Our post rooms and print desks bind reports, case files and manuals by hand, and now keep three staplers and four staple sizes to do it. We want one heavy-duty desk stapler, worked by hand, that covers the whole range.

1. It binds anything from 2 to 160 sheets of 80 g paper with one staple, with no setting to change. The staple is the one we stock: 13 mm crown, 23 mm legs, wire 0.8 x 0.6 mm, in glued strips.
2. Bound stacks must lie flat in a pile. Nothing sharp may stand out of the paper or lie on the desk. Any emptying or cleaning comes no more than once per box of 1,000 staples.
3. A standing adult binds 160 sheets with one push of 300 N at most, and the stapler doesn't tip.
4. The staple can be placed anywhere from 35 to 50 mm in from the edge, and the setting holds when stacks are knocked against it.
5. It takes at least 100 staples at a time, loaded without tools.
6. At the bottom of the stroke there is at least 25 mm between the end of the handle and the body, for fingers.
7. It fits a shelf space of 420 x 100 x 290 mm (length, width, height) and weighs at most 3.2 kg. People will lift it by whatever part offers a hold.
8. It lasts five years at 20,000 bindings a year, indoors, in paper dust.
9. We need 40,000 a year at a works cost of 30 euros at most. The maker is a press shop with its own plastics moulding. Its presses take steel sheet up to 2.5 mm, and assembly is by hand with simple fixtures.

The designer's answer:

**One staple for 2 and for 160 sheets**

At 0.1 mm a sheet, 160 sheets make 16 mm; I allow 18 mm for curl and heavier paper. Below its crown the staple has 22.4 mm of leg, so 18 mm of paper leaves 4.4 mm to fold. Two sheets leave 22 mm a side, 44 mm of wire under a 13 mm crown. Folded as it is, that would stick out past both ends of the staple. So the legs must be cut, and the cut must come at a fixed distance under the paper. I put it about 4.5 mm down: two such stubs fit under the crown, and the thickest stack needs hardly any trimming.

The loads follow. I reckon 600 N to push one staple through a full stack, which a test must confirm. The wire's section is 0.48 mm²; at about 670 MPa in shear, each leg takes 320 N to cut.

**Getting 600 N from a 300 N push**

The simplest layout is one lever, pivoted at the rear, with the blade under it. The staple stands 175 mm ahead of the pivot, so that the head leans only 6.8 degrees when it lies on the bare platform. In 420 mm of length the palm can be about 340 mm from that pivot. The leverage is then 340/175 = 1.9, and the push 309 N before any friction. That fails.

I use two levers. A handle turns on its own rod, above and ahead of the rear one, and its pin works in a slot of a driver arm that turns on the rear rod. The handle moves about 2.45 degrees for one of the arm. The blade moves 27.3 mm in 9 degrees of arm, or 3.03 mm a degree, and a palm 200 mm from the handle's rod moves 3.49 mm a degree. The push is 600 x 3.03 / (2.45 x 3.49) = 213 N. With springs and friction I expect a peak of about 260 N. More leverage would need more swing, and the handle already swings 44.5 degrees, which uses up the room for fingers.

Should someone lean 300 N on the handle's very end, 250 mm out, the staple sees 300 x 250 x 2.45 / 175 = 1,050 N. I size the load path for that.

**Keeping the blade straight**

A blade fixed to the arm would tilt 9 degrees as it drives, in an exit slot 0.9 mm wide. So the head stands still on the paper, and a ram slides straight down inside it. The arm straddles the head, and a curved slot in each cheek drives a 6 mm pin through the ram. At 1,050 N each end of the pin carries 525 N, 8.7 mm from the ram's wall: 525 x 8.7 / 21.2 mm³ = 215 MPa, easy for case-hardened 16MnCr5. The ram runs between the front plate and two horns on the head cover.

The strip sits astride a rail in the magazine. 120 staples take 96 mm and the magazine runs out 104 mm, so a whole strip drops in. A sprung latch with a wedge-shaped hook draws the magazine back against the head, which keeps staple and blade in line. A button behind the handle tips the latch.

**Cutting and folding in the same push**

Once the crown is seated, the platform sinks 7.5 mm. Two wings under its window have their tails held by forks on the frame, so they swing 20.5 degrees inward. Their edges shear the legs on a fixed cutter, and their noses fold the stubs. The clincher is turned 13 degrees in the platform, which lays the two folded stubs side by side, about 2.8 mm apart.

The platform must not yield earlier. A stiff spring could hold it, but it would have to carry 600 N and still be pushed down during the cut. Cutting needs 2 x 320 x 16/21 = 490 N at the wings' tails. Together that is 1,090 N, or about 390 N at the hand. So I lock the platform instead: a slide on two rollers puts two toes under the rear holding plate. Near the end of the blade's stroke a screw on the arm tips a trip lever, which pushes the slide back. The slide's post is curved about the rear rod, so the lock trips at the same point for any stack. The platform then sinks against its return springs and the cut, without the 600 N.

Offcuts fall through a funnel in the sole into a tray under it. The tray's two clips catch in the sole's sides; with both pressed in, the stapler lifts off and leaves the tray standing on the desk.

**Making it for 30 euros**

The cost aim and the press shop settle the structure. Cast or machined bodies are out; nearly everything that carries load is pressed from sheet of 2 mm or less in progressive dies. Base and platform are 1.5 mm S355; frame, arm and lever are 2 mm S355. The head is 2 mm DC01 and the magazine 1.2 mm, both nickel-plated. Open channels suit the dies, and nesting them one inside another gives the guides their 0.2 mm of play. Wear faces must be case-hardened, which isn't in the model yet: the arm, the frame's forks, the holding plates' feet, the rail, the latch and the lock's toes.

Pins aside, only the wings and the cutter have shapes that sheet can't give. They are metal injection moulded in 16MnCr5, hardened to 58 HRC and ground on their bores and cutting faces. The blade is flat hardened strip.

Sole, housing, nose cover, button and handle covers are ABS with walls mostly of 2 to 3.5 mm. The paper guide, its lock and the tray are acetal, because they slide or snap. The sole's mould needs two side cores, for the openings that hold the tray's clips. Screws, nuts, washers, E-clips, rivets, dowel pins, feet and staples are bought. Pivot pins are cold-headed and held by clips, which suits hand assembly.

**Building it up**

The frame is riveted to the base, and a cross plate welded in under its forks. Rollers, lock slide and springs go in from above. The platform comes as a finished table with clincher and guide, and is pinned in the base. The head is built on the bench. There the ram goes in 0.85 mm behind its place, so that its pegs pass the blade and then enter its holes; pinning the cover shuts the blade in. Head, arm, ram pin and lever follow. The trip screw is set so that the platform drops as the crown is seated, and locked. Covers, tray and feet come last.

**Against the brief**

1. Range: the opening is 20.5 mm at the staple, enough for 160 sheets. Binding at both ends of the range is to be tested.
2. Flat stacks: folding is to be tested. Emptying once per box is to be tested too. Offcuts from thin stacks are about 17.5 mm long and lie loosely. A tray inside the base would hold about 38 cm³ and fill after some 400 staples, or sooner if it is never tipped forward. So the sole is 30 mm deeper than the base needs, and takes a tray of 136 x 67 x 27 mm, or 246 cm³, under the clincher. That is over twice the 38 x 1,000/400 = 95 cm³ needed with tipping. Without it the offcuts heap up under the clincher, and a run of 1,000 thin bindings must show that the tray still takes them all. 
3. Push: estimated at 260 N, up to 290 N with poor greasing; to be tested. If a stack takes over 600 x 300/290 = 620 N, the levers must be redrawn for more leverage. It takes body weight, not just an arm. With front feet under the nose, the palm would come within 40 mm of their centres, and a push that leans 17 degrees forward could tip the stapler. So the sole runs 45 mm further forward, of the 420 - 371 = 49 mm that the shelf leaves, in a toe low enough to keep the gap for fingers. With the front feet at its end the palm stays at least 85 mm behind them. A push straight down doesn't tip the stapler, and one may lean forward by about 25 degrees; a test must show that this is enough. At 300 N the front feet carry about 235 N, 51 mm ahead of the base. That puts about 7 MPa in the toe, and 235 x 51/40 = 300 N on the two front sole screws together.
4. Margin: met, 30 to 60 mm. The clamp's grip against knocks isn't shown: its spring presses with about 48 N, so at a friction of 0.2 on both faces the guide slips at 19 N, and 160 A4 sheets alone weigh 8 N. It needs a stiffer spring or teeth, and is then to be tested.
5. Loading: met, 120 staples, no tools.
6. Fingers: met, 30 mm, and 28 mm with all play taken up.
7. Size and mass: met, 416 x 89 x 287 mm and about 2.93 kg, of which the toe, the deeper sole and the larger tray make 0.16 kg. Lifted by the rear housing, it hangs on two screws; I estimate 23 MPa in the ABS there, against about 40 MPa at yield, and the housing's front gives about 2.6 mm. The handle holds too: the weight is 29 N, a tenth of the push, and the arm stops against the handle's rod. Lifted by the sole's sides, it can lose its tray: the clips' pads lie only 0.6 mm inside them, and hands that press both let the tray drop, offcuts and all. Before tooling, the pads must be cut back by 2.4 mm, to 3 mm inside, where a fingertip put into the opening still reaches them but a flat hand shouldn't; lifting it with a full tray must show that this is enough.
8. Life: to be tested, over 5 x 20,000 = 100,000 bindings in paper dust. Each takes the ram spring from about 410 to 1,000 MPa and the two wing springs from about 260 to 1,030 MPa, so their fatigue must be worked out first, and any spring that falls short redrawn.
9. Cost: not costed; parts, assembly and tooling at 40,000 a year have to be priced before release. Pressed sheet, ABS covers and only two moulded-metal shapes serve it.

One more compromise remains. The lock lets go once the crown is seated, when the blade may still be 0.6 mm from its own stop. A later release would risk the blade stopping first, with the platform still locked. Whether the crown still lies tight is open; if it doesn't, the trip's play must come down.

design.py (build123d, millimetres) builds the pieces and their assembly, and ends with product, the parts list, where each made piece names the folder of its shop programs. Its other words: bodies: what moves as one, the first standing still; joins: how the copies of a body hold; joints: a tree, each at 0 in the pose drawn; stops: copies that meet at the end of a range; loops: pins that close a linkage; couples: gears, screws, belts and cables; followers: pushed along until they touch; springs: their two ends; order: each copy with the way it comes from, and how far; show: about six seconds of the product at work; along: threaded on before the wire is fixed; yearly: how many are made in a year; spec: the ratings, loads, sizes and flows of such a product. Part 1 of 2:

FILE: design.py
import math
from functools import cache

from build123d import *


ADD, CUT, KEEP = Mode.ADD, Mode.SUBTRACT, Mode.INTERSECT

# Stroke: the head closes over the paper, the blade drives the staple, the platform sinks.
GAP, STROKE, DROP = 20.5, 27.3, 7.5
THROAT, PIVOT_RISE = 175, 10  # the rear rod, behind the staple and above the platform
CLOSE, DRIVE = 6.8, 9  # the head's swing to the platform, and the arm's swing past the head
SINK = math.degrees(DROP / THROAT)
TILT, SKEW = 3.5, 13  # the platform's slope, and the clincher's turn in it
LEAN = math.tan(math.radians(TILT))

# Staple, heavy-duty 23/23 with a 13 mm crown
CROWN, LEG, WIRE, WIRE_T, STAPLES = 13, 23, 0.8, 0.6, 120
STAPLE_TOP, SLOT = 26.8, 0.45  # the exit slot reaches SLOT to each side of the staple
STRIP_END = SLOT + (STAPLES - 1) * WIRE

# Sheet thicknesses, and half widths from the staple outward
THIN, LIGHT, MEDIUM, HEAVY = 0.8, 1.2, 1.5, 2
RAIL_W, MAG_W, HEAD_W, SLIDE_W, BRACKET_W, FRAME_W, ARM_W, LEVER_W = 5.6, 7.85, 10.05, 12.2, 12.35, 14.5, 16.8, 19.2
FORK_W, PLATFORM_W, BASE_W, SOLE_W = 21, 39.75, 41.5, 44.1
PLAY, END_PLAY, WALL, DRAFT, COLLAR = 0.2, 0.5, 2.2, 1, 1.3

# Base
SOLE_Z, BASE_Z, BASE_TOP, HEEL_TOP = 1, 4, 30.3, 35
SKIRT_Z, TOE = -29, 45  # the sole's skirt makes room for the tray, and its toe keeps the stapler from tipping
FLOOR = BASE_Z + MEDIUM
WEB = FLOOR + HEAVY
NOSE_END, BASE_END, HEEL_START = 114, 313, 315
STOP_PIN, STOP_HOLE = (252, 23.5), 5.1  # stops the platform's rise and holds the frame down; the base is drilled to match the frame
SOLE_SCREWS = [(x, y) for x in (60, 295) for y in (-27, 27)]
NOSE_SCREWS = [(70, -20), (70, 20)]
FEET = [(x, y) for x in (14 - TOE, 314) for y in (-36, 36)]
FRAME_RIVETS = [(211, 0), (240, 0), (304, 0)]
CROSS_X, CROSS_Z, CROSS_TOP, JOGGLE, WEB_START = 139, (12, 21), 32, 176, 188
FUNNEL_X0, FUNNEL_X1, FUNNEL_W, FUNNEL_TOP, FUNNEL_BACK = 80, 174, 18, 18, 15.5
TRAY_X0, TRAY_X1, TRAY_W, TRAY_Z, TRAY_TOP = 78, 218, 35.4, SKIRT_Z + 1, SOLE_Z - 0.05
TRAY_CLIP, CLIP_L, CLIP_W, CLIP_Z, CATCH_Z, NOTCH = 148, 13, 40.6, -23, -19, 8
LOCK_TRAVEL, LOCK_BITE, LOCK_GAP, LOCK_RAMP, LOCK_TAB, FRAME_TAB = 5.6, 2.5, 0.4, (1.2, 2), 303, 322
ROLLERS, ROLLER_D, ROLLER_L = (196, 274), 4, 20
SLIDE_Z = WEB + ROLLER_D

# Platform and paper guide, from the clincher
SLOTS = [(-29, 3.5), (0, 5.3), (16.5, 3.5)]  # y, width
SLOT_START, DEPTHS, TICK_DEPTH = 22, range(30, 61, 5), 0.3
GUIDE_L, GUIDE_H, GUIDE_W, GUIDE_FLOOR, LOCK_THROW = 17, 26, 33, 3.1, 4
GUIDE_PIN, GUIDE_TAIL, WEDGES, TONGUE, GUIDE_SPRING_L, WASHER = 13.5, 22.5, (-4.2, 5.2), (-8, 7), 11, 0.5
PLATFORM_SPRINGS = [(100, -24), (100, 24)]
CLINCHER_X, WING_PIN, CUTTER_PIN, SHOULDER = 0.25, -20, -11.5, -27
WING_SPRING, WING_SEAT = (25, -4.5), -1
CUT_R, TAIL_R, TAIL_D, WING_SWING, CUTTER_W, CUTTER_EDGE, HOLDER_W = 16, 21.4, 6, 20.5, 2.6, 4, 4.7
WING_X, BEAK_TOP, BEAK_END, SHEAR_GAP = CUTTER_W + 0.1, -WING_PIN - 0.65, HOLDER_W - 0.3, 0.05
LEG_X, GROOVE_DEPTH = -1.4, 0.35  # where a leg meets its beak
BEAK_FACE, SHEAR_ANGLE, WHEEL_ROOM = 2, 4, 0.3
BEAK_UNDER, CUTTER_TOP = math.sqrt(CUT_R**2 - BEAK_FACE**2), math.sqrt((CUT_R - SHEAR_GAP) ** 2 - CUTTER_EDGE**2)

# Head, from the underside of the nose
REAR_ROD = (THROAT, PIVOT_RISE - GAP)
RAM_L, RAM_TOP, RAM_GUIDE_TOP, BRIDGE_TOP, BRIDGE_ENDS = 24, 102, 77.5, 104.5, (40, 70)
RAM_PIN, RAM_PIN_D, RAM_PIN_L = (9.5, 95.5), 6, 34
RAM_STOP, COVER_PIN, TRIP_PIN, LATCH_PIN = (18.5, 58.7), (31, 43), (82, 36.5), (138, 33.5)
MAG_Z, MAG_FRONT, NOSE_L, MAG_OUT, MAG_STOP, MAG_END = 2.1, 0.05 - SLOT, 21, 104, 29, 177
RAIL_PIN, RAIL_END, RAIL_TRAVEL, RAIL_SPRING_Z, WALL_BEVEL = 15, 146, 8, 8.5, 0.55
COVER_Z, LATCH_TOP, ROD_Z, HEAD_END = 27.5, 42.5, 18.5, 184
RAM_Z, BLADE_TIP, BLADE_LAND, BLADE_BEVEL = STAPLE_TOP + STROKE, STROKE, 0.5, 15
RAM_SEAT, BLADE_PEGS = 86.5, (62, 73)
RAM_SETBACK = 0.85  # before the cover is pinned, the ram goes in so far behind its place, and its pegs pass the blade
RAM_SPRING, LIFT_SPRING, LATCH_SPRING = 9, 125, 128
PUSHER_L, PUSHER_TRAVEL, PUSHER_STOP = 15, 100, 0.3
TRIP_TOE, TOE_R, TRIP_PAD, TRIP_SCREW = (93, 9), 4, (37.5, 73), (50, 7)
TRIP_SET, PAD_L = 16, 5  # the screw is set on test, to free the platform as the crown is seated; its pad ends clear of the handle's pin
WINDOW = (3.5, (8, 8.5), (8, 15.5))  # shows the last staples

# Handle, from its rod, along the lever's back
HANDLE_ROD, HANDLE_RISE = (267, 108), 22.5
DRIVE_PIN, SLOT_SLOPE, SLOT_ENDS, LEVER_TOP = (-55, 33), 35, (-1.8, 4.6), 53.3
HANDLE_SCREWS, HANDLE_POST, WELL_FLOOR = (-200, -150), -78, 2.8
BACK, SHELL_R, GRIP_R = (-142, -592.5), 655.5, 659
EDGE, EDGE_R, BELLY, BELLY_R = (-240, -395), 432, (-293, -662), 700
SHELL_W, GRIP_W, SHELL_START = 22.4, 20, -234
SHELL_GATE, GATE_POCKET = (BACK[0] + 4, 0, BACK[1] + SHELL_R), (10, 1)

# Rear housing and release button
HOOD, HOOD_R, BUTTON_LEAN = (209, -19), 188, 32.5
BUTTON_L, BUTTON_W, BUTTON_H, BUTTON_TRAVEL, PLUNGER_END = 32, 19, 8, 3.6, 36.9
HOUSING_SCREWS, REAR_WALL = (-5.5, 15.5), 2.7  # the screws stand at the rear wall's stiff edges, so that the stapler may be lifted by its housing

BODY = Pos(0, 0, 1 - SKIRT_Z)  # the fixed parts' frame, so high that the feet stand on the desk; BUTTON and REAR lie in it
DECK = BODY * Pos(164.5, 0, 51) * Rot(0, TILT, 0)
HEAD = DECK * Pos(0, 0, GAP)
CLINCHER = DECK * Pos(CLINCHER_X, 0, 0) * Rot(0, 0, -SKEW)
GUIDE = DECK * Pos(DEPTHS[-1], 0, 0)
HANDLE = BODY * Pos(HANDLE_ROD[0], 0, HANDLE_ROD[1]) * Rot(0, HANDLE_RISE, 0)
BUTTON = Pos(HOOD[0], 0, HOOD[1]) * Rot(0, BUTTON_LEAN, 0) * Pos(0, 0, HOOD_R)
REAR = Pos(360.5, 0, 53) * Rot(0, 25, 0)
WINGS = [CLINCHER * Rot(0, 0, a) * Pos(0, 0, WING_PIN) * Rot(-WING_SWING, 0, 0) for a in (0, 180)]
TAIL = (TAIL_R * math.cos(math.radians(WING_SWING / 2)), TAIL_R * math.sin(math.radians(WING_SWING / 2)))
FORK_TOP = WING_PIN - TAIL[1] - TAIL_D / 2 - 0.02  # under the deck, where the wings' tails stand on the frame


def at(frame, x, z, y=0):
    return (frame * Pos(x, y, z)).position


def seen(frame, point, into=BODY):
    """A point (x, z) of one frame, in another."""
    p = at(into.inverse() * frame, *point)
    return p.X, p.Z


def swung(point, angle):
    """A point of the head, turned up about the rear rod."""
    p = (Vector(point) - Vector(REAR_ROD)).rotate(Axis.Z, -angle) + Vector(REAR_ROD)
    return p.X, p.Y


BRIDGE = Pos(0, 0, BRIDGE_TOP)
DRIVE_SLOT = Vector(1, 0).rotate(Axis.Z, -SLOT_SLOPE)
LIFT_X, LIFT_Z = seen(HEAD, (LIFT_SPRING, -HEAVY))
DECK_SEATS = [at(BODY.inverse() * DECK, x, -MEDIUM, y) for x, y in PLATFORM_SPRINGS]
LOCK_SPRING_Z = SLIDE_Z + 9.5


def outline(*corners, r=0, mode=ADD):
    """A polygon; a corner's third number is its radius."""
    with BuildLine() as line:
        FilletPolyline([c[:2] for c in corners], radius=[c[2] if len(c) > 2 else r for c in corners], close=True)
    add(Face(line.wire()), mode=mode)


def strip(t, r, *path):
    """The section of bent sheet, t thick to the left of the path, with inside radius r."""
    path = [Vector(p) for p in path]
    ways = [(b - a).normalized() for a, b in zip(path, path[1:])]
    near, far = [], []
    for p, a, b in zip(path, ways[:1] + ways, ways + ways[-1:]):
        q, turn = p + Vector(-a.Y - b.Y, a.X + b.X) * (t / (1 + a.dot(b))), a.cross(b).Z
        radii = (0, 0) if abs(turn) < 1e-6 else (r + t, r) if turn > 0 else (r, r + t)
        near.append((p.X, p.Y, radii[0]))
        far.append((q.X, q.Y, radii[1]))
    outline(*near, *far[::-1])


def channel(plane, t, r, half, web, rim):
    """A long U along the plane's normal, with the outside of its web at web."""
    side = half if rim > web else -half
    with BuildSketch(plane) as section:
        strip(t, r, (-side, rim), (-side, web), (side, web), (side, rim))
    extrude(section.sketch, 400, both=True)


def holes(d, *spots, mode=CUT):
    with Locations(*spots):
        Circle(d / 2, mode=mode)


def slot(d, a, b, mode=CUT):
    SlotCenterPoint((Vector(a) + Vector(b)) / 2, b, d, mode=mode)


def tub(x0, x1, half, inset, z0, z1):
    """A rounded plan, drawn in by inset at z0, with draft toward z1."""
    with BuildPart() as body:
        with BuildSketch(Plane((0, 0, z0))):
            a, b, y = x0 + inset, x1 - inset, half - inset
            outline((a, -y), (b, -y), (b, y), (a, y), r=3 - inset)
        extrude(amount=z1 - z0, taper=DRAFT)
    return body.part


def peg(place, d, t):
    """A half-sheared peg on sheet t thick, out of the face at place."""
    with Locations(place):
        Cylinder(d / 2, 0.55 * t, align=ON)
        with Locations((0, 0, -t)):
            Cylinder(d / 2, 0.55 * t, align=ON, mode=CUT)


def tapped_collar(place, t):
    """An M3 hole in sheet t thick, drawn up into a collar out of the face at place."""
    with Locations(place):
        Cylinder((3 + t) / 2, COLLAR, align=ON)
        Cylinder(1.5, 2 * (t + COLLAR), mode=CUT)


def post(place, d, h, draft=0.5, mode=ADD):
    """A moulded boss or cored hole that narrows away from place."""
    with Locations(place):
        Cone(d / 2, d / 2 - h * math.tan(math.radians(draft)), h, rotation=(0, 0, 40), align=ON, mode=mode)


ON = (Align.CENTER, Align.CENTER, Align.MIN)
DOWN, FORWARD, REARWARD, NEAR, FAR = Rot(180, 0, 0), Rot(0, -90, 0), Rot(0, 90, 0), Rot(90, 0, 0), Rot(-90, 0, 0)
UPRIGHT = Plane.XY.rotated((0, 0, -90))  # a channel that stands up, open to the rear


# ---------- Base, frame and platform ----------
def make_base(stock=0):
    with BuildPart() as base:
        channel(Plane.YZ, MEDIUM, MEDIUM, BASE_W, BASE_Z, BASE_TOP + 5)
        with BuildSketch(Plane.XZ):
            outline((20, 0), (20, 11), (45, 18.5, 20), (NOSE_END + 0.6, 24), (NOSE_END + 0.6, BASE_TOP), (BASE_END, BASE_TOP), (BASE_END, 0), r=1)
            holes(STOP_HOLE - 2 * stock, STOP_PIN)
        extrude(amount=50, both=True, mode=KEEP)
        with BuildSketch():
            outline((FUNNEL_X0, -FUNNEL_W - 1), (FUNNEL_X1, -FUNNEL_W - 1), (FUNNEL_X1, FUNNEL_W + 1), (FUNNEL_X0, FUNNEL_W + 1), r=1)
            with Locations((222, -25), (222, 25)):
                RectangleRounded(56, 16, 4)
            with Locations((46, 0)):
                RectangleRounded(30, 40, 4)
            holes(3.2, *NOSE_SCREWS, mode=ADD)
            holes(4 + PLAY, *FRAME_RIVETS, mode=ADD)
        extrude(amount=FLOOR, mode=CUT)
        for x, y in SOLE_SCREWS:
            tapped_collar(Pos(x, y, FLOOR), MEDIUM)
        for seat in DECK_SEATS:
            peg(Pos(seat.X, seat.Y, FLOOR), 8, MEDIUM)
    return base.part


def make_cross_plate():  # an arch over the funnel; its ledges carry the frame's forks to the base's walls
    wall, (ledge, roof) = BASE_W - MEDIUM, CROSS_Z
    half = [(FORK_W + 0.1, roof + 0.2), (FORK_W + 0.1, ledge, 0), (FUNNEL_W + 0.7, ledge, 0.5), (FUNNEL_W + 0.7, FLOOR + 2), (wall, FLOOR + 2), (wall, 14), (wall - 4, 14), (wall - 10, CROSS_TOP, 6)]
    with BuildPart() as plate:
        with BuildSketch(Plane.YZ.offset(CROSS_X)):
            outline(*half, *[(-c[0], *c[1:]) for c in half[::-1]], r=0.6)
        extrude(amount=HEAVY / 2, both=True)
    return plate.part


def make_frame(stock=0):
    """Its walls run forward as two forks, which shut the wings and stop the platform."""
    x, z = HANDLE_ROD
    nose, (ledge, roof) = CROSS_X - 2.5, CROSS_Z
    brow, knee = seen(DECK, (-15, FORK_TOP)), seen(DECK, (11, FORK_TOP))
    relief, lug = WEB_START - 2.7, (HOUSING_SCREWS[0] - 6, HOUSING_SCREWS[1] + 6)
    with BuildPart() as frame:
        channel(Plane.YZ, HEAVY, HEAVY, FRAME_W, FLOOR, z + 20)
        split(bisect_by=Plane.YZ.offset(relief))
        with BuildSketch(Plane.XY.offset(FLOOR)):
            strip(HEAVY, HEAVY, (relief + 1, FRAME_W), (JOGGLE + FORK_W - FRAME_W, FRAME_W), (JOGGLE, FORK_W), (nose - 1, FORK_W))
            mirror(about=Plane.XZ)
        extrude(amount=30)
        with BuildSketch(Plane.XZ):
            outline((WEB_START, 0), (WEB_START, 11), (relief, 11), (relief, 7), (155, 7, 10), (CROSS_X + 4, ledge, 3), (nose, ledge), (nose, roof), (CROSS_X + 4, roof, 3), brow, (*knee, 0),
                    (JOGGLE + 0.3, knee[1], 0), (JOGGLE + 0.3, 31, 0), (257, 31, 8), (257, 90, 20), (x - 14, z + 12, 11), (x + 14, z + 12, 20),
                    (*seen(BODY * REAR, (-8.5, lug[1] + 2)), 1.5), (*seen(BODY * REAR, (-8.5, lug[0] - 3.5)), 3), (FRAME_TAB - 7, 13), (FRAME_TAB - 7, 0), r=1.2)
            holes(36, (298, 58))
            holes(8 + PLAY, HANDLE_ROD)
            holes(8 - 2 * stock, seen(HEAD, REAR_ROD))
            holes(STOP_HOLE - 2 * stock, STOP_PIN)
        extrude(amount=25, both=True, mode=KEEP)
        for side in (-1, 1):  # each fork rises in its joggle, well ahead of the bend's relief
            with BuildSketch(Plane((JOGGLE, side * FORK_W, 0), x_dir=(1, -side, 0), z_dir=(-side, -1, 0))):
                outline((0, knee[1]), (3.4, knee[1], 2), (6.4, 31, 2), (8.3, 31), (8.3, 35), (0, 35))
            extrude(amount=4, both=True, mode=CUT)
        with BuildSketch(Plane.XZ):  # seat of the lock spring
            strip(HEAVY, HEAVY, (FRAME_TAB - 8, FLOOR), (FRAME_TAB + HEAVY, FLOOR), (FRAME_TAB + HEAVY, LOCK_SPRING_Z + 7.5))
        extrude(amount=7, both=True)
        with BuildSketch(Plane(REAR).offset(lug[0])):  # lug for the housing
            strip(HEAVY, HEAVY, (-REAR_WALL, -7), (-REAR_WALL, FRAME_W), (-9, FRAME_W))
        extrude(amount=lug[1] - lug[0])
        for z in HOUSING_SCREWS:
            tapped_collar(REAR * Pos(-REAR_WALL - HEAVY, 0, z) * FORWARD, HEAVY)
        with Locations(*[(x, y, FLOOR) for x, y in FRAME_RIVETS]):
            Cylinder((4 + PLAY) / 2, 6, mode=CUT)
        for x in [x + end for x in ROLLERS for end in (-ROLLER_D, ROLLER_D + LOCK_TRAVEL / 2)]:  # pegs cage the slide's rollers
            for y in (-5, 5):
                peg(Pos(x, y, WEB), ROLLER_D, HEAVY)
        peg(Pos(LIFT_X, 0, WEB), 9, HEAVY)
        peg(Pos(FRAME_TAB, 0, LOCK_SPRING_Z) * FORWARD, 4.8, HEAVY)
    return frame.part


def make_lock_slide():  # holds the platform up until the staple is home; it runs on two rollers, its toes are greased
    pin_x, pin_z = STOP_PIN
    rod_x, rod_z = seen(HEAD, REAR_ROD)
    face_r = math.dist(TRIP_TOE, REAR_ROD) - TOE_R - LOCK_BITE - 0.1
    knee = Vector(rod_x - LOCK_BITE - face_r, rod_z + face_r * math.tan(math.radians(10)))
    top = knee + Vector(0, 16.5).rotate(Axis.Z, -20)
    with BuildPart() as slide:
        channel(Plane.YZ, MEDIUM, 1.2, SLIDE_W, SLIDE_Z, 80)
        with BuildSketch(Plane.XZ):
            outline((181, 0), (181, 16.2), (173, 16.2, 3), (160, 20, 0), (160, 30, 0), (279, 30, 5), (287, 22, 5), (LOCK_TAB - 5, 22), (LOCK_TAB - 5, 0), r=0.8)
            slot(5 + PLAY, (pin_x - 0.1, pin_z), (pin_x - LOCK_TRAVEL + 0.1, pin_z))
        extrude(amount=20, both=True, mode=KEEP)
        with BuildSketch(Plane.XZ.offset(-SLIDE_W)):  # the trip lever pushes this post; at release its face is centred on the rear rod, so any stack trips alike
            outline((knee.X - 6, 28), (knee.X - 6, 30), (knee.X, 30, 5), (knee.X, knee.Y, face_r), (top.X, top.Y, 2), (top.X + 6, top.Y, 2), (274, 30, 3), (277.5, 30), (277.5, 28))
        extrude(amount=MEDIUM)
        for side in (-1, 1):  # each wall's toe lies flat under the rear holding plate; its ramp leads it under again when the plate has dragged it up
            heel = at(BODY.inverse() * CLINCHER, HOLDER_W + HEAVY, SHOULDER, side * (SLIDE_W - MEDIUM / 2) / math.cos(math.radians(SKEW)) + 1.5)
            tip, root = [(heel.X + x, heel.Z - LOCK_GAP - x * LEAN) for x in (-LOCK_BITE, 2)]
            foot = tip[0] - LOCK_RAMP[0], tip[1] - LOCK_RAMP[1]
            with BuildSketch(Plane.XZ.offset(-side * SLIDE_W)):
                outline((150, 0), (foot[0], 0), (*foot, 1), (*tip, 1), (*root, 1), (root[0] + 4, 35), (150, 35))
            extrude(amount=2, both=True, mode=CUT)
        with BuildSketch(Plane.XZ):
            strip(MEDIUM, 1.2, (LOCK_TAB - 6, SLIDE_Z), (LOCK_TAB, SLIDE_Z), (LOCK_TAB, LOCK_SPRING_Z + 5.5))
        extrude(amount=9, both=True)
        with BuildSketch():  # room for the lift spring
            slot(15, (LIFT_X - LOCK_TRAVEL, 0), (LIFT_X, 0), mode=ADD)
        extrude(amount=SLIDE_Z + MEDIUM, mode=CUT)
        peg(Pos(LOCK_TAB, 0, LOCK_SPRING_Z) * REARWARD, 4.8, MEDIUM)
    return slide.part


def ticks():
    """The depth scale beside the slots: x, y and length of each tick."""
    return [(x, y + side * (w / 2 + 3.5), 3.6 if x % 10 == 0 else 2.6) for x in DEPTHS for y, w in SLOTS for side in (-1, 1)]

def make_platform():
    brow, slope, end = -23.5, Vector(1, 0).rotate(Axis.Z, 44), 145.5
    ramp = lambda down, under=0: tuple(Vector(brow, 0) - slope * down + Vector(slope.Y, -slope.X) * under)[:2]
    pin = Vector(seen(BODY, STOP_PIN, HEAD))
    with BuildPart() as platform:
        channel(Plane.YZ, MEDIUM, MEDIUM, PLATFORM_W, 0, -40)
        with BuildSketch(Plane.XZ):
            outline((brow + 3, 5), (brow + 3, -3.3, 0), ramp(4.5, 1.9), ramp(34, 1.9), (-44, -28), (100, -30, 5), (end, -20), (end, 5), r=1)
            slot(5.6, pin + Vector(0, GAP + 0.3), Vector(swung(pin, SINK + 0.3)) + Vector(0, GAP))
            slot(6, (-7, -18), (-5.5, -18))
        extrude(amount=50, both=True, mode=KEEP)
        with BuildSketch(Plane.XZ):
            strip(MEDIUM, MEDIUM, (brow + 4, 0), (brow, 0), ramp(33.5))
        extrude(amount=PLATFORM_W - 4.5, both=True)
        with BuildSketch(Plane.XZ):
            strip(MEDIUM, 0, ramp(4), ramp(33.5))
        extrude(amount=PLATFORM_W, both=True)
        with BuildSketch():  # the tail reaches under the housing to the rear rod
            outline((end - 1, -27), (THROAT + 8, -27, 2), (THROAT + 8, 27, 2), (end - 1, 27))
        extrude(amount=-MEDIUM)
        with BuildSketch():
            outline((89, -16), (163, -16), (163, -22.5), (190, -22.5), (190, 22.5), (163, 22.5), (163, 16), (89, 16), r=1.5)
            for y, w in SLOTS:
                slot(w, (SLOT_START + w / 2, y), (DEPTHS[-1] + GUIDE_L - w / 2, y), mode=ADD)
            with Locations((CLINCHER_X, 0)):
                RectangleRounded(2 * (HOLDER_W + HEAVY + PLAY), 40, 0.5, rotation=-SKEW)
            with Locations((134, -31.3), (134, 31.3)):
                RectangleRounded(10, 4, 0.8)
        extrude(amount=-MEDIUM, mode=CUT)
        with BuildPart(mode=Mode.PRIVATE) as ear:
            with BuildSketch(Plane.YZ):
                strip(MEDIUM, MEDIUM, (LEVER_W - MEDIUM, 20), (LEVER_W - MEDIUM, -MEDIUM), (23, -MEDIUM))
            extrude(amount=200)
            with BuildSketch(Plane.XZ):
                outline((THROAT - 8, -5), (THROAT + 8, -5), (THROAT + 8, PIVOT_RISE + 7.5, 7), (THROAT - 8, PIVOT_RISE + 7.5, 7))
                holes(8 + PLAY, (THROAT, PIVOT_RISE))
            extrude(amount=30, both=True, mode=KEEP)
        add([ear.part, ear.part.mirror(Plane.XZ)])
        for x, y in PLATFORM_SPRINGS:
            peg(Pos(x, y, -MEDIUM) * DOWN, 8, MEDIUM)
        with BuildSketch():
            for x, y, length in ticks():
                with Locations((x, y)):
                    Rectangle(2 * TICK_DEPTH, length)
        extrude(amount=0.02 - TICK_DEPTH, taper=45, mode=CUT)
    return platform.part

def make_holding_plate():
    y, z = WING_SPRING
    landing = FORK_TOP + DROP + 0.08
    top, foot = [(6.5, -6), (6.5, 0), (19.4, 0)], [(14.5, SHOULDER)]
    seat = [(19.4, -MEDIUM, 0.3), (y + 3.5, -MEDIUM), (y + 3.5, z), (y + 1.3, z, 0.2), (y + 1.3, z - 2.5), (y - 1.3, z - 2.5), (y - 1.3, z, 0.2), (21, z), (16.5, -12)]  # of the wing's spring
    stop = [(19.4, -5), (22.5, -12), (22.5, landing), (16.5, landing)]  # lands on a fork
    with BuildPart() as plate:
        with BuildSketch(Plane.YZ.offset(HOLDER_W)):
            outline(*top, *seat, *foot, *[(-c[0], *c[1:]) for c in [*top, *stop, *foot][::-1]], r=0.9)
            holes(4 + PLAY, (0, WING_PIN))
            holes(3.2, (0, CUTTER_PIN))
        extrude(amount=HEAVY)
        with BuildSketch(Plane.XZ):
            strip(HEAVY, 1.6, (17, -MEDIUM), (HOLDER_W, -MEDIUM), (HOLDER_W, -7))
        extrude(amount=4.4, both=True)
    return plate.part


def make_wing(stock=0):
    """Drawn shut. The beak's lower edge shears the leg on the cutter, and its top folds the stub flat.
    The edge is ground on both faces and swept back, so that it crosses the cutter's from the root outward, as in scissors."""
    face, under = BEAK_FACE - stock, BEAK_UNDER - stock
    with BuildPart() as wing:
        with BuildSketch(Plane.YZ.offset(WING_X)):
            outline((face, BEAK_TOP, 0.6), (10, BEAK_TOP, 0.6), (10, under, 0.6), (face, under))
        extrude(amount=-WING_X - BEAK_END)
        split(bisect_by=Plane(Pos(WING_X, face, 0) * Rot(0, 0, -SHEAR_ANGLE) * FAR))
        with BuildSketch(Plane.YZ.offset(WING_X)):
            outline((BEAK_FACE, BEAK_TOP, 0.6), (14, BEAK_TOP, 1), (10.5, 7, 4), (TAIL[0], TAIL[1] + 1.9), (TAIL[0], TAIL[1] - 2), (1.3, -4.5), (0, 2), (4.2, 6.5, 3), (4.2, 10.5, 3), (BEAK_FACE, BEAK_UNDER))
            holes(9.6, (0, 0), mode=ADD)
            holes(TAIL_D, TAIL, mode=ADD)
            holes(4 - 2 * stock, (0, 0))
        extrude(amount=HOLDER_W - PLAY - WING_X)
        with Locations(Pos(LEG_X, 0, BEAK_TOP - GROOVE_DEPTH + 3) * NEAR):  # a groove steers the stub
            Cylinder(3, 30, mode=CUT)
        seat = Plane(Rot(WING_SWING, 0, 0) * Pos(0, WING_SPRING[0], WING_SEAT) * Plane.YZ.location)
        with BuildSketch(seat.offset(WING_X)):
            outline((-4, 0), (2.6, 0), (2.6, -2.5), (-4, -4), r=0.5)
        extrude(amount=HOLDER_W + HEAVY - WING_X)
        with BuildSketch(seat.offset(HOLDER_W)):
            outline((-1.2, -1, 0), (1.2, -1, 0), (1.2, 2.4), (-1.2, 2.4), r=0.9)
        extrude(amount=HEAVY)
    return wing.part


def make_cutter(stock=0):
    """Stands between the legs; its sides are bevelled back under the two cutting edges, which are as long as the beaks."""
    screw, edge, top = CUTTER_PIN - WING_PIN, CUTTER_EDGE + stock / 5, CUTTER_TOP + stock
    with BuildPart() as cutter:
        with BuildSketch(Plane.YZ):
            outline((edge, top), (3.2, 11.5, 3), (4.2, -4.2, 3.8), (-4.2, -4.2, 3.8), (-3.2, 11.5, 3), (-edge, top))
        extrude(amount=BEAK_END, both=True)
        for turn in (0, 180):  # room for each wing
            with BuildSketch(Plane(Rot(0, 0, turn) * Plane.YZ.offset(CUTTER_W).location)):
                outline((-0.8, 20), (-0.8, screw), (-6, screw), (-6, -6), (6, -6), (6, 20))
            extrude(amount=HOLDER_W, mode=CUT)
        chamfer(cutter.edges().filter_by(Axis.Y).group_by(Axis.Z)[-1].filter_by_position(Axis.X, -WING_X, WING_X), WHEEL_ROOM + stock)  # clears the ground root of each beak
        with Locations(Pos(0, 0, screw) * REARWARD):  # spaces the holding plates
            Cylinder(2.9, 2 * HOLDER_W)
        with BuildSketch(Plane.YZ):
            holes(4 - 2 * stock, (0, 0), mode=ADD)
            holes(3.2, (0, screw), mode=ADD)
        extrude(amount=HOLDER_W, both=True, mode=CUT)
    return cutter.part


# ---------- Head and magazine ----------
def make_head():
    front, shelf, back = 0.55, LATCH_TOP - LIGHT - 0.8, NOSE_L + 0.02  # the nose is drawn back against the head's front edges
    rest = seen(BODY, HANDLE_ROD, HEAD)[1] - 4  # the handle's rod stops the head's rise
    with BuildPart() as head:
        channel(Plane.YZ, HEAVY, 1, HEAD_W, 0, 90)
        with BuildSketch(Plane.XZ):
            outline((back, -5), (back, 25.3), (5.5, 25.3), (3.5, 28), (front, 28), (front, 64), (25, 64, 4), (30, 49, 4), (82, 49, 5), (92, rest, 5), (124, rest, 5),
                    (130, shelf, 3), (169, shelf, 3), (HEAD_END - 6, 28, 5), (HEAD_END - 6, -5), r=1)
            outline((108, 8), (170, 8), (170, 26.5), (108, 26.5), r=4, mode=CUT)
            holes(4 + PLAY, RAM_STOP, COVER_PIN, TRIP_PIN, LATCH_PIN)
        extrude(amount=20, both=True, mode=KEEP)
        with BuildSketch(Plane.XZ):
            strip(HEAVY, 1, (HEAD_END - 7, 0), (HEAD_END, 0), (HEAD_END, ROD_Z + 6))
        extrude(amount=6, both=True)
        with Locations(Pos(HEAD_END, 0, ROD_Z) * REARWARD):
            Cylinder(1.5, 6, mode=CUT)
        with Locations((MAG_STOP, 0, 0)):  # M4, for the magazine's stop screw
            Cylinder(2, 2 * HEAVY, mode=CUT)
    return head.part


def make_front_plate():
    with BuildPart() as plate:
        channel(UPRIGHT, MEDIUM, 1, HEAD_W + MEDIUM, -SLOT - MEDIUM, 20)
        with BuildSketch(Plane.XZ):
            outline((-5, 28), (3.5, 28), (5.5, 25.3), (12.5, 25.3), (12.5, 60, 3), (5.5, 63), (5.5, RAM_GUIDE_TOP), (-5, RAM_GUIDE_TOP), r=1)
        extrude(amount=20, both=True, mode=KEEP)
    return plate.part


def make_pivot_bracket(stock=0):
    x, z = REAR_ROD
    with BuildPart() as bracket:
        channel(Plane.YZ, HEAVY, 1, BRACKET_W, 0, -30)
        with BuildSketch(Plane.XZ):
            outline((115, 5), (115, -7, 2), (150, -7, 10), (x - 5, z - 8.5, 8), (x + 8.5, z - 8.5, 8), (x + 8.5, 5))
            holes(8 - 2 * stock, REAR_ROD)
        extrude(amount=20, both=True, mode=KEEP)
        peg(Pos(LIFT_SPRING, 0, -HEAVY) * DOWN, 9, HEAVY)
    return bracket.part


def make_head_cover():  # keeps the staples down, backs the blade and seats two springs; its front edges guide the ram
    with BuildPart() as cover:
        channel(Plane.YZ, MEDIUM, 1.2, MAG_W, COVER_Z, 80)
        with BuildSketch(Plane.XZ):
            outline((RAM_L + 0.15, 20), (RAM_L + 0.15, RAM_GUIDE_TOP, 1.5), (30, RAM_GUIDE_TOP, 1.5), (34, 49, 4), (82, 49, 4), (91, 34, 4), (113, 34, 2), (113, 20))
            holes(4 + PLAY, COVER_PIN, TRIP_PIN)
        extrude(amount=20, both=True, mode=KEEP)
        with BuildSketch(Plane.XY.offset(COVER_Z)):
            outline((SLOT + 0.1, -5), (LATCH_SPRING + 5, -5), (LATCH_SPRING + 5, 5), (SLOT + 0.1, 5), r=0.8)
        extrude(amount=MEDIUM)
        peg(Pos(RAM_SPRING, 0, COVER_Z + MEDIUM), 7, MEDIUM)
        peg(Pos(LATCH_SPRING, 0, COVER_Z + MEDIUM), 3.5, MEDIUM)
    return cover.part


def make_ram():  # runs between front plate and cover, which keeps the blade on its pegs; its walls land on the magazine's; greased
    x, z = RAM_STOP
    back = RAM_SPRING + MEDIUM / 2
    with BuildPart() as ram:
        channel(UPRIGHT, MEDIUM, 1, MAG_W, SLOT, 30)
        with BuildSketch(Plane.XZ):
            outline((-5, RAM_Z + 2.7), (4, RAM_Z + 2.7), (5.5, RAM_Z), (RAM_L, RAM_Z), (RAM_L, RAM_TOP), (3.3, RAM_TOP, 3), (3.3, RAM_SEAT, 0), (-5, RAM_SEAT), r=1)
            holes(RAM_PIN_D + PLAY, (RAM_PIN[0], RAM_PIN[1] + PLAY / 2))
            slot(4 + PLAY, (x, z + PLAY / 2), (x, z + STROKE + PLAY))
        extrude(amount=20, both=True, mode=KEEP)
        with BuildSketch(Plane.XZ):  # a tongue hangs in the spring, which bears on its shoulders
            strip(MEDIUM, 1, (back, RAM_SEAT), (back, RAM_SEAT + 5.5), (SLOT, RAM_SEAT + 5.5), (SLOT, RAM_SEAT - 2))
        extrude(amount=5.2, both=True)
        with BuildSketch(Plane.YZ.offset(back)):
            outline((-4, RAM_SEAT + 1, 0), (-4, RAM_SEAT - 28, 2), (4, RAM_SEAT - 28, 2), (4, RAM_SEAT + 1, 0))
        extrude(amount=-MEDIUM)
        for z in BLADE_PEGS:
            peg(Pos(SLOT, 0, z) * FORWARD, 4, MEDIUM)
    return ram.part


RAM_PIN_PROFILE = [(RAM_PIN_D / 2 - less, z) for less, z in ((0.3, 0), (0, 0.3), (0, RAM_PIN_L - 0.3), (0.3, RAM_PIN_L))]


def make_ram_pin():  # turns freely in the ram and the arm's slots, shut in by the lever's walls; greased
    return make_round(*RAM_PIN_PROFILE)


def make_blade(bevelled=True):  # presses the crown a little into the paper; its bevel slips past the next staple
    half, land = CROWN / 2 - 0.1, BLADE_LAND - WIRE / 2
    with BuildPart() as blade:
        with BuildSketch(Plane.YZ):
            outline((-half, BLADE_TIP, 0.4), (half, BLADE_TIP, 0.4), (half, 79, 2), (-half, 79, 2))
            holes(4.1, *[(0, z) for z in BLADE_PEGS])
        extrude(amount=WIRE / 2, both=True)
        if bevelled:
            split(bisect_by=Plane(Pos(land, 0, BLADE_TIP) * Rot(0, BLADE_BEVEL, 0) * FORWARD))
    return blade.part


def make_magazine(bevelled=True):
    """Its walls run on past its floor to the nose, and guide the outside of the driven staple's legs."""
    with BuildPart() as magazine:
        channel(Plane.YZ, LIGHT, 0.6, MAG_W, MAG_Z, 40)
        with BuildSketch(Plane.XZ):  # the latch wedges in the notch, and rides up the tail's ramp
            outline((SLOT, 0), (SLOT, 4.2, 0), (MAG_FRONT, 4.2, 0), (MAG_FRONT, STAPLE_TOP, 0), (148.5, STAPLE_TOP), (150.5, 23.3), (155.25, 23.3), (157.6, STAPLE_TOP, 0.3), (159, STAPLE_TOP), (166, 22.5), (166, 0), r=0.6)
            slot(*WINDOW)
        extrude(amount=20, both=True, mode=KEEP)
        with BuildSketch(Plane.XZ):  # seat of the rail's spring
            strip(LIGHT, 0.6, (165, MAG_Z), (MAG_END, MAG_Z), (MAG_END, RAIL_SPRING_Z + 5))
        extrude(amount=4.8, both=True)
        peg(Pos(MAG_END - LIGHT, 0, RAIL_SPRING_Z) * FORWARD, 4.6, LIGHT)
        with BuildSketch():
            slot(4.4, (MAG_STOP - 1, 0), (MAG_STOP + MAG_OUT + RAIL_TRAVEL - 0.2, 0), mode=ADD)
            holes(4 + PLAY, (RAIL_PIN, 0), mode=ADD)
        extrude(amount=5, mode=CUT)
        if bevelled:  # to clear the nose's bends
            chamfer([e for e in magazine.edges().filter_by(Axis.Z).group_by(Axis.X)[0] if abs(e.center().Y) > MAG_W - 0.1], WALL_BEVEL)
    return magazine.part


def make_nose_piece():
    with BuildPart() as nose:
        channel(UPRIGHT, MEDIUM, 0.8, MAG_W + MEDIUM, -SLOT - MEDIUM, 30)
        with BuildSketch(Plane.XZ):
            outline((-5, 0), (NOSE_L, 0), (NOSE_L, 11), (14.5, 11, 0.9), (14.5, 13, 0.9), (NOSE_L, 13), (NOSE_L, 25, 1.5), (5.3, 25), (3.3, 27.7), (-5, 27.7), r=0.8)
            slot(*WINDOW)
        extrude(amount=20, both=True, mode=KEEP)
        with BuildSketch(Plane.YZ):
            slot(7, (0, -3), (0, 3), mode=ADD)
        extrude(amount=-5, mode=CUT)
    return nose.part


def make_rail():
    """The crowns ride on its edges. Its sprung nose stands between the driven staple's legs and gives way to the crown;
    the same spring buffers the opening magazine, when the stop screw meets the end of the rail's slot."""
    floor, top, lug = MAG_Z + LIGHT, STAPLE_TOP - WIRE_T, PUSHER_STOP + PUSHER_L - WIRE_T
    with BuildPart() as rail:
        channel(Plane.YZ, THIN, 0.5, RAIL_W, floor, 40)
        with BuildSketch(Plane.XZ):
            outline((-SLOT, 0), (-SLOT, 6), (SLOT, top, 0.5), (120, top, 2), (126, 10, 3), (RAIL_END - 4, 10, 2), (RAIL_END - 4, 0))
            outline((lug - 2.5, 7.5), (lug + 4.5, 7.5), (lug + 4.5, 16), (lug - 2.5, 16), r=0.4, mode=CUT)
        extrude(amount=20, both=True, mode=KEEP)
        with BuildSketch(Plane.XY.offset(9)):  # two lugs stop the pusher once it has fed the last staple
            strip(THIN, 0.5, (lug - 3, -RAIL_W), (lug, -RAIL_W), (lug, -2))
            mirror(about=Plane.XZ)
        extrude(amount=5.5)
        with BuildSketch(Plane.XZ):
            strip(THIN, 0.5, (RAIL_END - 5, floor), (RAIL_END, floor), (RAIL_END, RAIL_SPRING_Z + 4.5))
        extrude(amount=3.8, both=True)
        peg(Pos(RAIL_END, 0, RAIL_SPRING_Z) * REARWARD, 4.6, THIN)
        with BuildSketch():
            slot(4 + PLAY, (RAIL_PIN - RAIL_TRAVEL + 0.1, 0), (RAIL_PIN + 0.3, 0), mode=ADD)
            slot(4.4, (MAG_STOP - RAIL_TRAVEL + 0.1, 0), (MAG_STOP + MAG_OUT - 0.2, 0), mode=ADD)
        extrude(amount=floor + THIN, mode=CUT)
    return rail.part


def make_pusher():
    with BuildPart() as pusher:
        channel(Plane.YZ, WIRE_T, 0.3, CROWN / 2, STAPLE_TOP, 0)
        with BuildSketch(Plane.XZ):
            outline((0, 30), (0, 6, 1), (PUSHER_L - 2, 6, 1), (PUSHER_L - 2, 30))
        extrude(amount=20, both=True, mode=KEEP)
        with BuildSketch(Plane.XZ):
            strip(WIRE_T, 0.3, (PUSHER_L, ROD_Z - 8), (PUSHER_L, STAPLE_TOP), (PUSHER_L - 3, STAPLE_TOP))
        extrude(amount=4.5, both=True)
        with Locations(Pos(PUSHER_L, 0, ROD_Z) * REARWARD):
            Cylinder(1.65, 3, mode=CUT)
    return pusher.part


ROD_START = STRIP_END + PUSHER_L - WIRE_T - PUSHER_TRAVEL
ROD_L, ROD_THREAD, ROD_HEAD, ROD_TAIL, ROD_SLOT = HEAD_END + 4 - ROD_START, 8, (5, 1.5), (2.4, 1.2), (0.4, 0.8)


def make_pusher_rod():  # a screwdriver in its slotted tail turns it in, and holds it while its nut is locked
    with BuildPart() as rod:
        Cylinder(1.5, ROD_L, align=ON)
        with Locations(DOWN):
            Cylinder(ROD_HEAD[0] / 2, ROD_HEAD[1], align=ON)
        with Locations((0, 0, ROD_L)):
            Cylinder(ROD_TAIL[0] / 2, ROD_TAIL[1], align=ON)
        with Locations(Pos(0, 0, ROD_L + ROD_TAIL[1]) * DOWN):
            Box(4, *ROD_SLOT, align=ON, mode=CUT)
    return rod.part


def make_latch():  # its hook is a wedge, which takes up the magazine's play
    with BuildPart() as latch:
        channel(Plane.YZ, LIGHT, 0.6, MAG_W, LATCH_TOP, 10)
        with BuildSketch(Plane.XZ):
            outline((119, 50), (119, 34, 2), (133, 28.5, 4), (149, 28.5, 2), (151.5, 24.3, 1), (155.9, 24.3, 0.4), (160, 30.4, 2), (160, 50))
            holes(4 + PLAY, LATCH_PIN)
        extrude(amount=20, both=True, mode=KEEP)
        with BuildSketch(Plane.XY.offset(LATCH_TOP)):  # with the magazine out, its tail rests on the head's walls
            outline((159, -5), (162, -5), (162, -HEAD_W), (167, -HEAD_W), (167, HEAD_W), (162, HEAD_W), (162, 5), (159, 5), r=0.8)
        extrude(amount=-LIGHT)
        peg(Pos(LATCH_SPRING, 0, LATCH_TOP - LIGHT) * DOWN, 3.5, LIGHT)
    return latch.part


def make_trip_lever():
    """The arm's screw presses its pad as the blade finishes. Its toe, between the head and the frame's wall, pushes the lock slide back."""
    (x, z), (pad_x, pad_z), y = TRIP_TOE, TRIP_PAD, HEAD_W + PLAY
    with BuildPart() as lever:
        with BuildSketch(Plane.XZ.offset(-y)):
            outline((pad_x, pad_z - 4), (pad_x + 11, pad_z - 4), (66, 54, 20), (87, 43, 7), (x + 3.5, z + 1), (x - 3.5, z - 1), (76, 31, 6), (50, 49, 20), (pad_x, pad_z - 8, 1.5))
            holes(2 * TOE_R, TRIP_TOE, mode=ADD)
            holes(4 + PLAY, TRIP_PIN)
        extrude(amount=-HEAVY)
        with BuildSketch(Plane.YZ.offset(pad_x)):
            strip(HEAVY, 1, (y + HEAVY, pad_z - 4), (y + HEAVY, pad_z), (3.5, pad_z))
        extrude(amount=PAD_L)
    return lever.part


def make_driver_arm():  # the ram's pin runs in its front slots and the handle's in its rear ones
    x, z = REAR_ROD
    pin, rod = Vector(seen(HANDLE, DRIVE_PIN, HEAD)), seen(BODY, HANDLE_ROD, HEAD)
    (start, end), bend = BRIDGE_ENDS, BRIDGE_TOP - 2 * HEAVY
    track = [swung((RAM_PIN[0], RAM_PIN[1] - PLAY / 2 - k * STROKE), k * DRIVE) for k in (-0.1, 0.5, 1.1)]  # feeds the ram evenly, and aims its push at the blade
    with BuildPart() as arm:
        with BuildSketch(Plane.XZ.offset(ARM_W)):
            outline((-8.5, 35.5, 7), (70, 35.5, 12), (92, 12, 25), (x + 9, z - 13, 8), (x + 9, z + 8, 8), (rod[0] + 14, rod[1] - 4, 10), (rod[0] - 8, rod[1] - 4, 6),
                    (end, bend - 3, 6), (end, bend), (start, bend), (start, bend - 3, 2), (start - 5, bend - 3, 3), (start - 11, 103.5, 6), (-8.5, 103.5, 3))
            holes(8 + PLAY, REAR_ROD)
            holes(12, (125, 13), (150, 3))
            holes(16, (70, 61))
            slot(8 + PLAY, *[pin + DRIVE_SLOT * end for end in SLOT_ENDS])
            SlotArc(Edge.make_three_point_arc(*track), RAM_PIN_D + PLAY, mode=CUT)
        extrude(amount=-HEAVY)
        mirror(about=Plane.XZ)
        with BuildSketch(Plane.YZ.offset(start)):
            strip(HEAVY, HEAVY, (ARM_W, bend - 1), (ARM_W, BRIDGE_TOP), (-ARM_W, BRIDGE_TOP), (-ARM_W, bend - 1))
        extrude(amount=end - start)
        tapped_collar(BRIDGE * Pos(*TRIP_SCREW, -HEAVY) * DOWN, HEAVY)
    return arm.part


# ---------- Handle ----------
def make_lever(stock=0):  # its back is open where the head rises into it
    x, z = DRIVE_PIN
    with BuildPart() as lever:
        channel(Plane.YZ, HEAVY, HEAVY, LEVER_W, LEVER_TOP, -30)
        with BuildSketch(Plane.XZ):
            outline((-211, 60), (-211, 41.5, 2), (-135, 28.5, 40), (-104, 17, 40), (-55, -2.5, 40), (12, -14, 11), (12, 10, 11), (x + 14, z + 15, 12), (-130, z + 15, 2), (-130, 60))
            holes(8 + PLAY, (0, 0))
            holes(8 - 2 * stock, DRIVE_PIN)
            holes(12, (-80, 27), (-34, 14))
        extrude(amount=25, both=True, mode=KEEP)
        with Locations(*[(x, 0, LEVER_TOP) for x in HANDLE_SCREWS]):
            Cylinder(1.6, 6, mode=CUT)
    return lever.part

def swept(centre, angles, inset, *half):
    """A symmetric section of (y, radius, corner radius), from its right foot to its middle, turned about a cross axis."""
    axis = Axis((centre[0], 0, centre[1]), (0, 1, 0))
    with BuildPart() as body:
        with BuildSketch(Plane(Pos(axis.position) * Rot(0, angles[0], 0) * Plane.YZ.location)):
            outline(*half, *[(-c[0], *c[1:]) for c in half[::-1] if c[0]])
            offset(amount=-inset, kind=Kind.INTERSECTION)
        revolve(axis=axis, revolution_arc=angles[1] - angles[0])
    return body.part


def crown(radius, half, shoulder, arc=48):
    """The shoulder and the middle of a crowned back."""
    slope = math.radians(19)
    apex = radius + arc * (1 / math.cos(slope) - 1)
    return (half, apex - half * math.tan(slope), shoulder), (0, apex, arc)


@cache
def shell_body(inset):
    return swept(BACK, (-12, 16), inset, (SHELL_W + 1.6, SHELL_R - 95), *crown(SHELL_R, SHELL_W, 5))


@cache
def grip_body(inset):
    return swept(BACK, (-11, 10), inset, (GRIP_W + 0.7, GRIP_R - 40), *crown(GRIP_R, GRIP_W - 0.1, 3, 51.5))


@cache
def belly_body(inset):
    return swept(BELLY, (2, 15), inset, (GRIP_W + 0.3, BELLY_R + 45), (GRIP_W - 0.4, BELLY_R, 4))


HORN = [(-22, -24), (-31.5, 0, 22), (-27, 15, 18), (-13, 29.5, 40), (-2, 47), (-1, 70)]  # the shell's rear edge runs round the housing
SHELL_RIM = [(-225, 33.5), (-100, -40), *HORN, (SHELL_START + 0.5, 70), (SHELL_START, 49, 2)]


def make_shell():
    with BuildPart() as shell:
        add(shell_body(0))
        add(shell_body(WALL), mode=CUT)
        for x in (*HANDLE_SCREWS, HANDLE_POST):  # sleeves for the grip's bosses; the front two stand on the lever
            with BuildPart(mode=Mode.PRIVATE) as sleeve:
                post(Pos(x, 0, LEVER_TOP + 15) * DOWN, 10, 15)
                add(shell_body(1), mode=KEEP)
            add(sleeve.part)
            post(Pos(x, 0, LEVER_TOP + 17) * DOWN, 7.1, 18, mode=CUT)
        with BuildSketch(Plane.XZ):
            outline(*SHELL_RIM)
            holes(2 * EDGE_R, EDGE)
        extrude(amount=30, both=True, mode=KEEP)
    return shell.part


def tip(back, z):
    """A point on the handle's leaning front face, or that far behind it."""
    return -240.5 - (z - 37) / 2 + back, z


GRIP_STEP = Plane((SHELL_START - 0.3, 0, 49.2), z_dir=(40, 0, -1))  # where the shell begins under it
GRIP_RIM = [tip(2.1, 70), tip(2.1, 47.7), (SHELL_START - 0.3, 49.2), (-56, 49.2), (-75, 70)]

def make_grip():
    with BuildPart() as grip:
        add(grip_body(0))
        with BuildSketch(Plane.XZ):
            outline(*GRIP_RIM)
        extrude(amount=30, both=True, mode=KEEP)
        add(grip_body(2.6).split(GRIP_STEP.offset(1), Keep.BOTTOM), mode=CUT)
        post(Pos(SHELL_GATE) * Pos(0, 0, GATE_POCKET[1] - 3), GATE_POCKET[0], 3, 20, CUT)  # a pocket over the vestige of the shell's gate
        add(shell_body(-0.05).split(GRIP_STEP, Keep.TOP), mode=CUT)
        for x in (*HANDLE_SCREWS, HANDLE_POST):
            with BuildPart(mode=Mode.PRIVATE) as boss:
                post(Pos(x, 0, LEVER_TOP + 15.1) * DOWN, 6.6, 15)
                add(grip_body(1), mode=KEEP)
            add(boss.part)
            post(Pos(x, 0, LEVER_TOP), 2.4, 8.9, mode=CUT)
    return grip.part


BELLY_RIM = [tip(2, 70), tip(2, 47.6), (SHELL_START + 1, 49.1), (-213, 39.5), (-134, 26.5)]


def tip_crown():
    return swept(BACK, (-12, 5), 0, (GRIP_W + 3, GRIP_R - 70), *crown(GRIP_R - 0.1, GRIP_W + 0.6, 4))


def make_under_cover():
    seat = LEVER_TOP - HEAVY
    with BuildPart() as cover:
        add(belly_body(0))
        with BuildSketch(Plane.XZ):
            outline(tip(0, 10), (-135, 10), *BELLY_RIM[::-1], tip(0, 70))
        extrude(amount=30, both=True, mode=KEEP)
        add(tip_crown(), mode=KEEP)
        add(belly_room(), mode=CUT)
        for x in HANDLE_SCREWS:  # screw wells
            with BuildPart(mode=Mode.PRIVATE) as well:
                post(Pos(x, 0, seat - 35), 11, 35, DRAFT)
                add(belly_body(1), mode=KEEP)
            add(well.part)
            post(Pos(x, 0, seat - WELL_FLOOR - 35), 7.6, 35, DRAFT, CUT)
            with Locations((x, 0, seat)):
                Cylinder(1.6, 6, mode=CUT)
    return cover.part


@cache
def belly_room():
    with BuildPart() as room:
        with BuildSketch(Plane.XZ):
            outline(tip(2, 10), (-137, 10), (-133.7, 65), tip(2, 65))
        extrude(amount=30, both=True)
        add(belly_body(2), mode=KEEP)
    return room.part


# ---------- Covers ----------
HOOD_FRONT = [(248.5, 46.6), (248.7, 54, 15), (256, 72, 20), (252, 85, 15), (236, 97, 22), (236, 122, 22), (254, 136, 30), (279.5, 143, 10), (291, 156)]
HOOD_FOOT = [(HEEL_START, HEEL_TOP), (HEEL_START - 0.3, 42.6)]


@cache
def hood_body(inset, rear_inset=None):
    with BuildPart() as body:
        add(swept(HOOD, (-5, 85), 0, (32.9 - inset, HOOD_R - 135), (31.8 - inset, HOOD_R - 50, 380), *crown(HOOD_R - inset, 24.5 - 0.7 * inset, 6 - inset, 48 - inset)))
        with Locations(REAR * Pos(-(rear_inset or inset), 0, 0) * REARWARD):
            Box(400, 400, 100, align=ON, mode=CUT)
        rear = max(body.faces().filter_by(GeomType.PLANE), key=lambda f: f.center().X)
        fillet(rear.edges().sort_by(Axis.Z)[1:], 4 - inset)
    return body.part


def oval(grow, z0, z1, draft):
    """The button's oval, grown at z0 and leaning in toward z1."""
    with BuildPart() as body:
        for z, less in ((z0, 0), (z1, abs(z1 - z0) * math.tan(math.radians(draft)))):
            with BuildSketch(Plane.XY.offset(z)):
                Ellipse(BUTTON_L / 2 + grow - less, BUTTON_W / 2 + grow - less)
        loft()
    return body.part


def heel_plan(half, rear, front=0):
    outline((front, -half, 4), (rear, -half, 4), (rear + 11, 0, 100), (rear, half, 4), (front, half, 4))


POCKET = BUTTON_H + BUTTON_TRAVEL
HOUSING_HOLES = [Pos(at(REAR, -REAR_WALL / 2, z)) * Rot(0, 90 + BUTTON_LEAN, 0) for z in HOUSING_SCREWS]


@cache
def heel_body(inset):
    with BuildPart() as body:
        with BuildSketch(Plane.XY.offset(HEEL_TOP - 5)):
            heel_plan(SOLE_W + 0.5 - inset, 351 - inset, 300)
        extrude(amount=15)
        with BuildSketch(Plane.YZ):
            outline((-50, 25), (50, 25), (50, HEEL_TOP + 1.2), (26, HEEL_TOP + 7.5, 20), (-26, HEEL_TOP + 7.5, 20), (-50, HEEL_TOP + 1.2))
            offset(amount=-inset, kind=Kind.INTERSECTION)
        extrude(amount=400, mode=KEEP)
    return body.part


def make_housing():
    with BuildPart() as housing:
        add(heel_body(0))  # the heel's top is moulded with the housing
        add(hood_body(0))
        add([hood_body(WALL, REAR_WALL), heel_body(WALL)], mode=CUT)
        with BuildSketch(Plane.XZ):
            outline(*HOOD_FRONT, (400, 156), (400, HEEL_TOP), *HOOD_FOOT)
        extrude(amount=50, both=True, mode=KEEP)
        add(BUTTON * oval(2.3, 2, -POCKET - 2, DRAFT) & hood_body(1))
        post(BUTTON * Pos(0, 0, -POCKET) * DOWN, 8.4, PLUNGER_END - 2 - POCKET)  # the plunger's guide
        add(BUTTON * oval(0.5, 2, -POCKET, DRAFT), mode=CUT)
        post(BUTTON * Pos(0, 0, -POCKET) * DOWN, 4.65, PLUNGER_END - 2 - POCKET, mode=CUT)
        with Locations(*HOUSING_HOLES):
            Cylinder(1.9, 3 * WALL, mode=CUT)
    return housing.part


def make_button():
    with BuildPart() as button:
        add(oval(0, -BUTTON_H, 2, DRAFT))
        add(BUTTON.inverse() * hood_body(-0.6), mode=KEEP)
        add(oval(-1.8, -BUTTON_H, -2, DRAFT), mode=CUT)
        post(Pos(0, 0, -2) * DOWN, 7.6, BUTTON_H - 2)
        with Locations((0, 0, -BUTTON_H)):
            Cylinder(1.97, BUTTON_H - 2, align=ON, mode=CUT)
    return button.part


@cache
def nose_body(inset):
    with BuildPart() as body:
        with BuildSketch(Plane.XZ):
            outline((-12, -2.7), (24, 19.2, 85), (72, 28, 520), (125, 31.3), (125, -18), (-12, -18))
            offset(amount=-inset, kind=Kind.INTERSECTION)
        extrude(amount=50, both=True)
        with BuildSketch(Plane.YZ):
            outline((-SOLE_W - 0.4, -20), (SOLE_W + 0.4, -20), (SOLE_W - 0.5, 35), (0.5 - SOLE_W, 35))
            offset(amount=-inset, kind=Kind.INTERSECTION)
        extrude(amount=140, both=True, mode=KEEP)
        fillet([e for e in body.edges() if abs(e.center().Y) > 30 and min(v.Z for v in e.vertices()) > -14], 3.5 - inset)
    return body.part


NOSE_RIM, NOSE_LIP = [(1, BASE_Z), (NOSE_END + 0.2, BASE_Z), (NOSE_END - 0.3, 35), (1.5, 35)], 24.5
NOSE_GATE = (6, 1.5)


def make_nose_cover():
    with BuildPart() as cover:
        add(nose_body(0))
        add(nose_body(2), mode=CUT)
        with BuildPart(mode=Mode.PRIVATE) as inside:  # rear lip and screw bosses
            with BuildSketch(Plane.XZ):
                outline((NOSE_END - 1.8, NOSE_LIP), (120, NOSE_LIP), (120, 35), (NOSE_END - 2, 35))
            extrude(amount=50, both=True)
            for x, y in NOSE_SCREWS:
                post(Pos(x, y, FLOOR + 25) * DOWN, 6.2, 25)
                post(Pos(x, y, FLOOR), 2.4, 20, 0.4, CUT)
            add(nose_body(1), mode=KEEP)
        add(inside.part)
        with BuildSketch(Plane.XZ):
            outline(*NOSE_RIM)
        extrude(amount=50, both=True, mode=KEEP)
        with Locations((NOSE_END + 0.2, 0, NOSE_LIP)):  # a land on the lip, where the gate is cut off
            Box(1, *NOSE_GATE, align=(Align.MAX, Align.CENTER, Align.MIN))
    return cover.part


SOLE_RIM = [(-50, BASE_Z), (NOSE_END + 0.5, BASE_Z), (NOSE_END + 0.6, 5.5), (140, 6.5, 150), (213, 15.6, 400), (HEEL_START - 0.3, 20.8, 1), (HEEL_START, HEEL_TOP), (380, HEEL_TOP)]


@cache
def sole_body(inset, z0):
    with BuildPart() as body:
        for z in (z0, HEEL_TOP + 1):
            with BuildSketch(Plane.XY.offset(z)):
                heel_plan(SOLE_W - inset + (z - SOLE_Z) / 68, 330 - 1.2 * inset + 0.6 * z, -TOE - z / 60)
        loft(ruled=True)
    return body.part


@cache
def skirt_body(wall):
    """The skirt under the sole's deck, or the room inside a wall so thick at its foot; both have draft."""
    with BuildPart() as body:
        for z, inset in ((SKIRT_Z, 0.5 + wall), (SOLE_Z, 1.4 * wall)):
            with BuildSketch(Plane.XY.offset(z)):
                heel_plan(SOLE_W - inset, 330 + 0.6 * SOLE_Z - inset, inset - TOE - SOLE_Z / 60)
        loft(ruled=True)
    return body.part
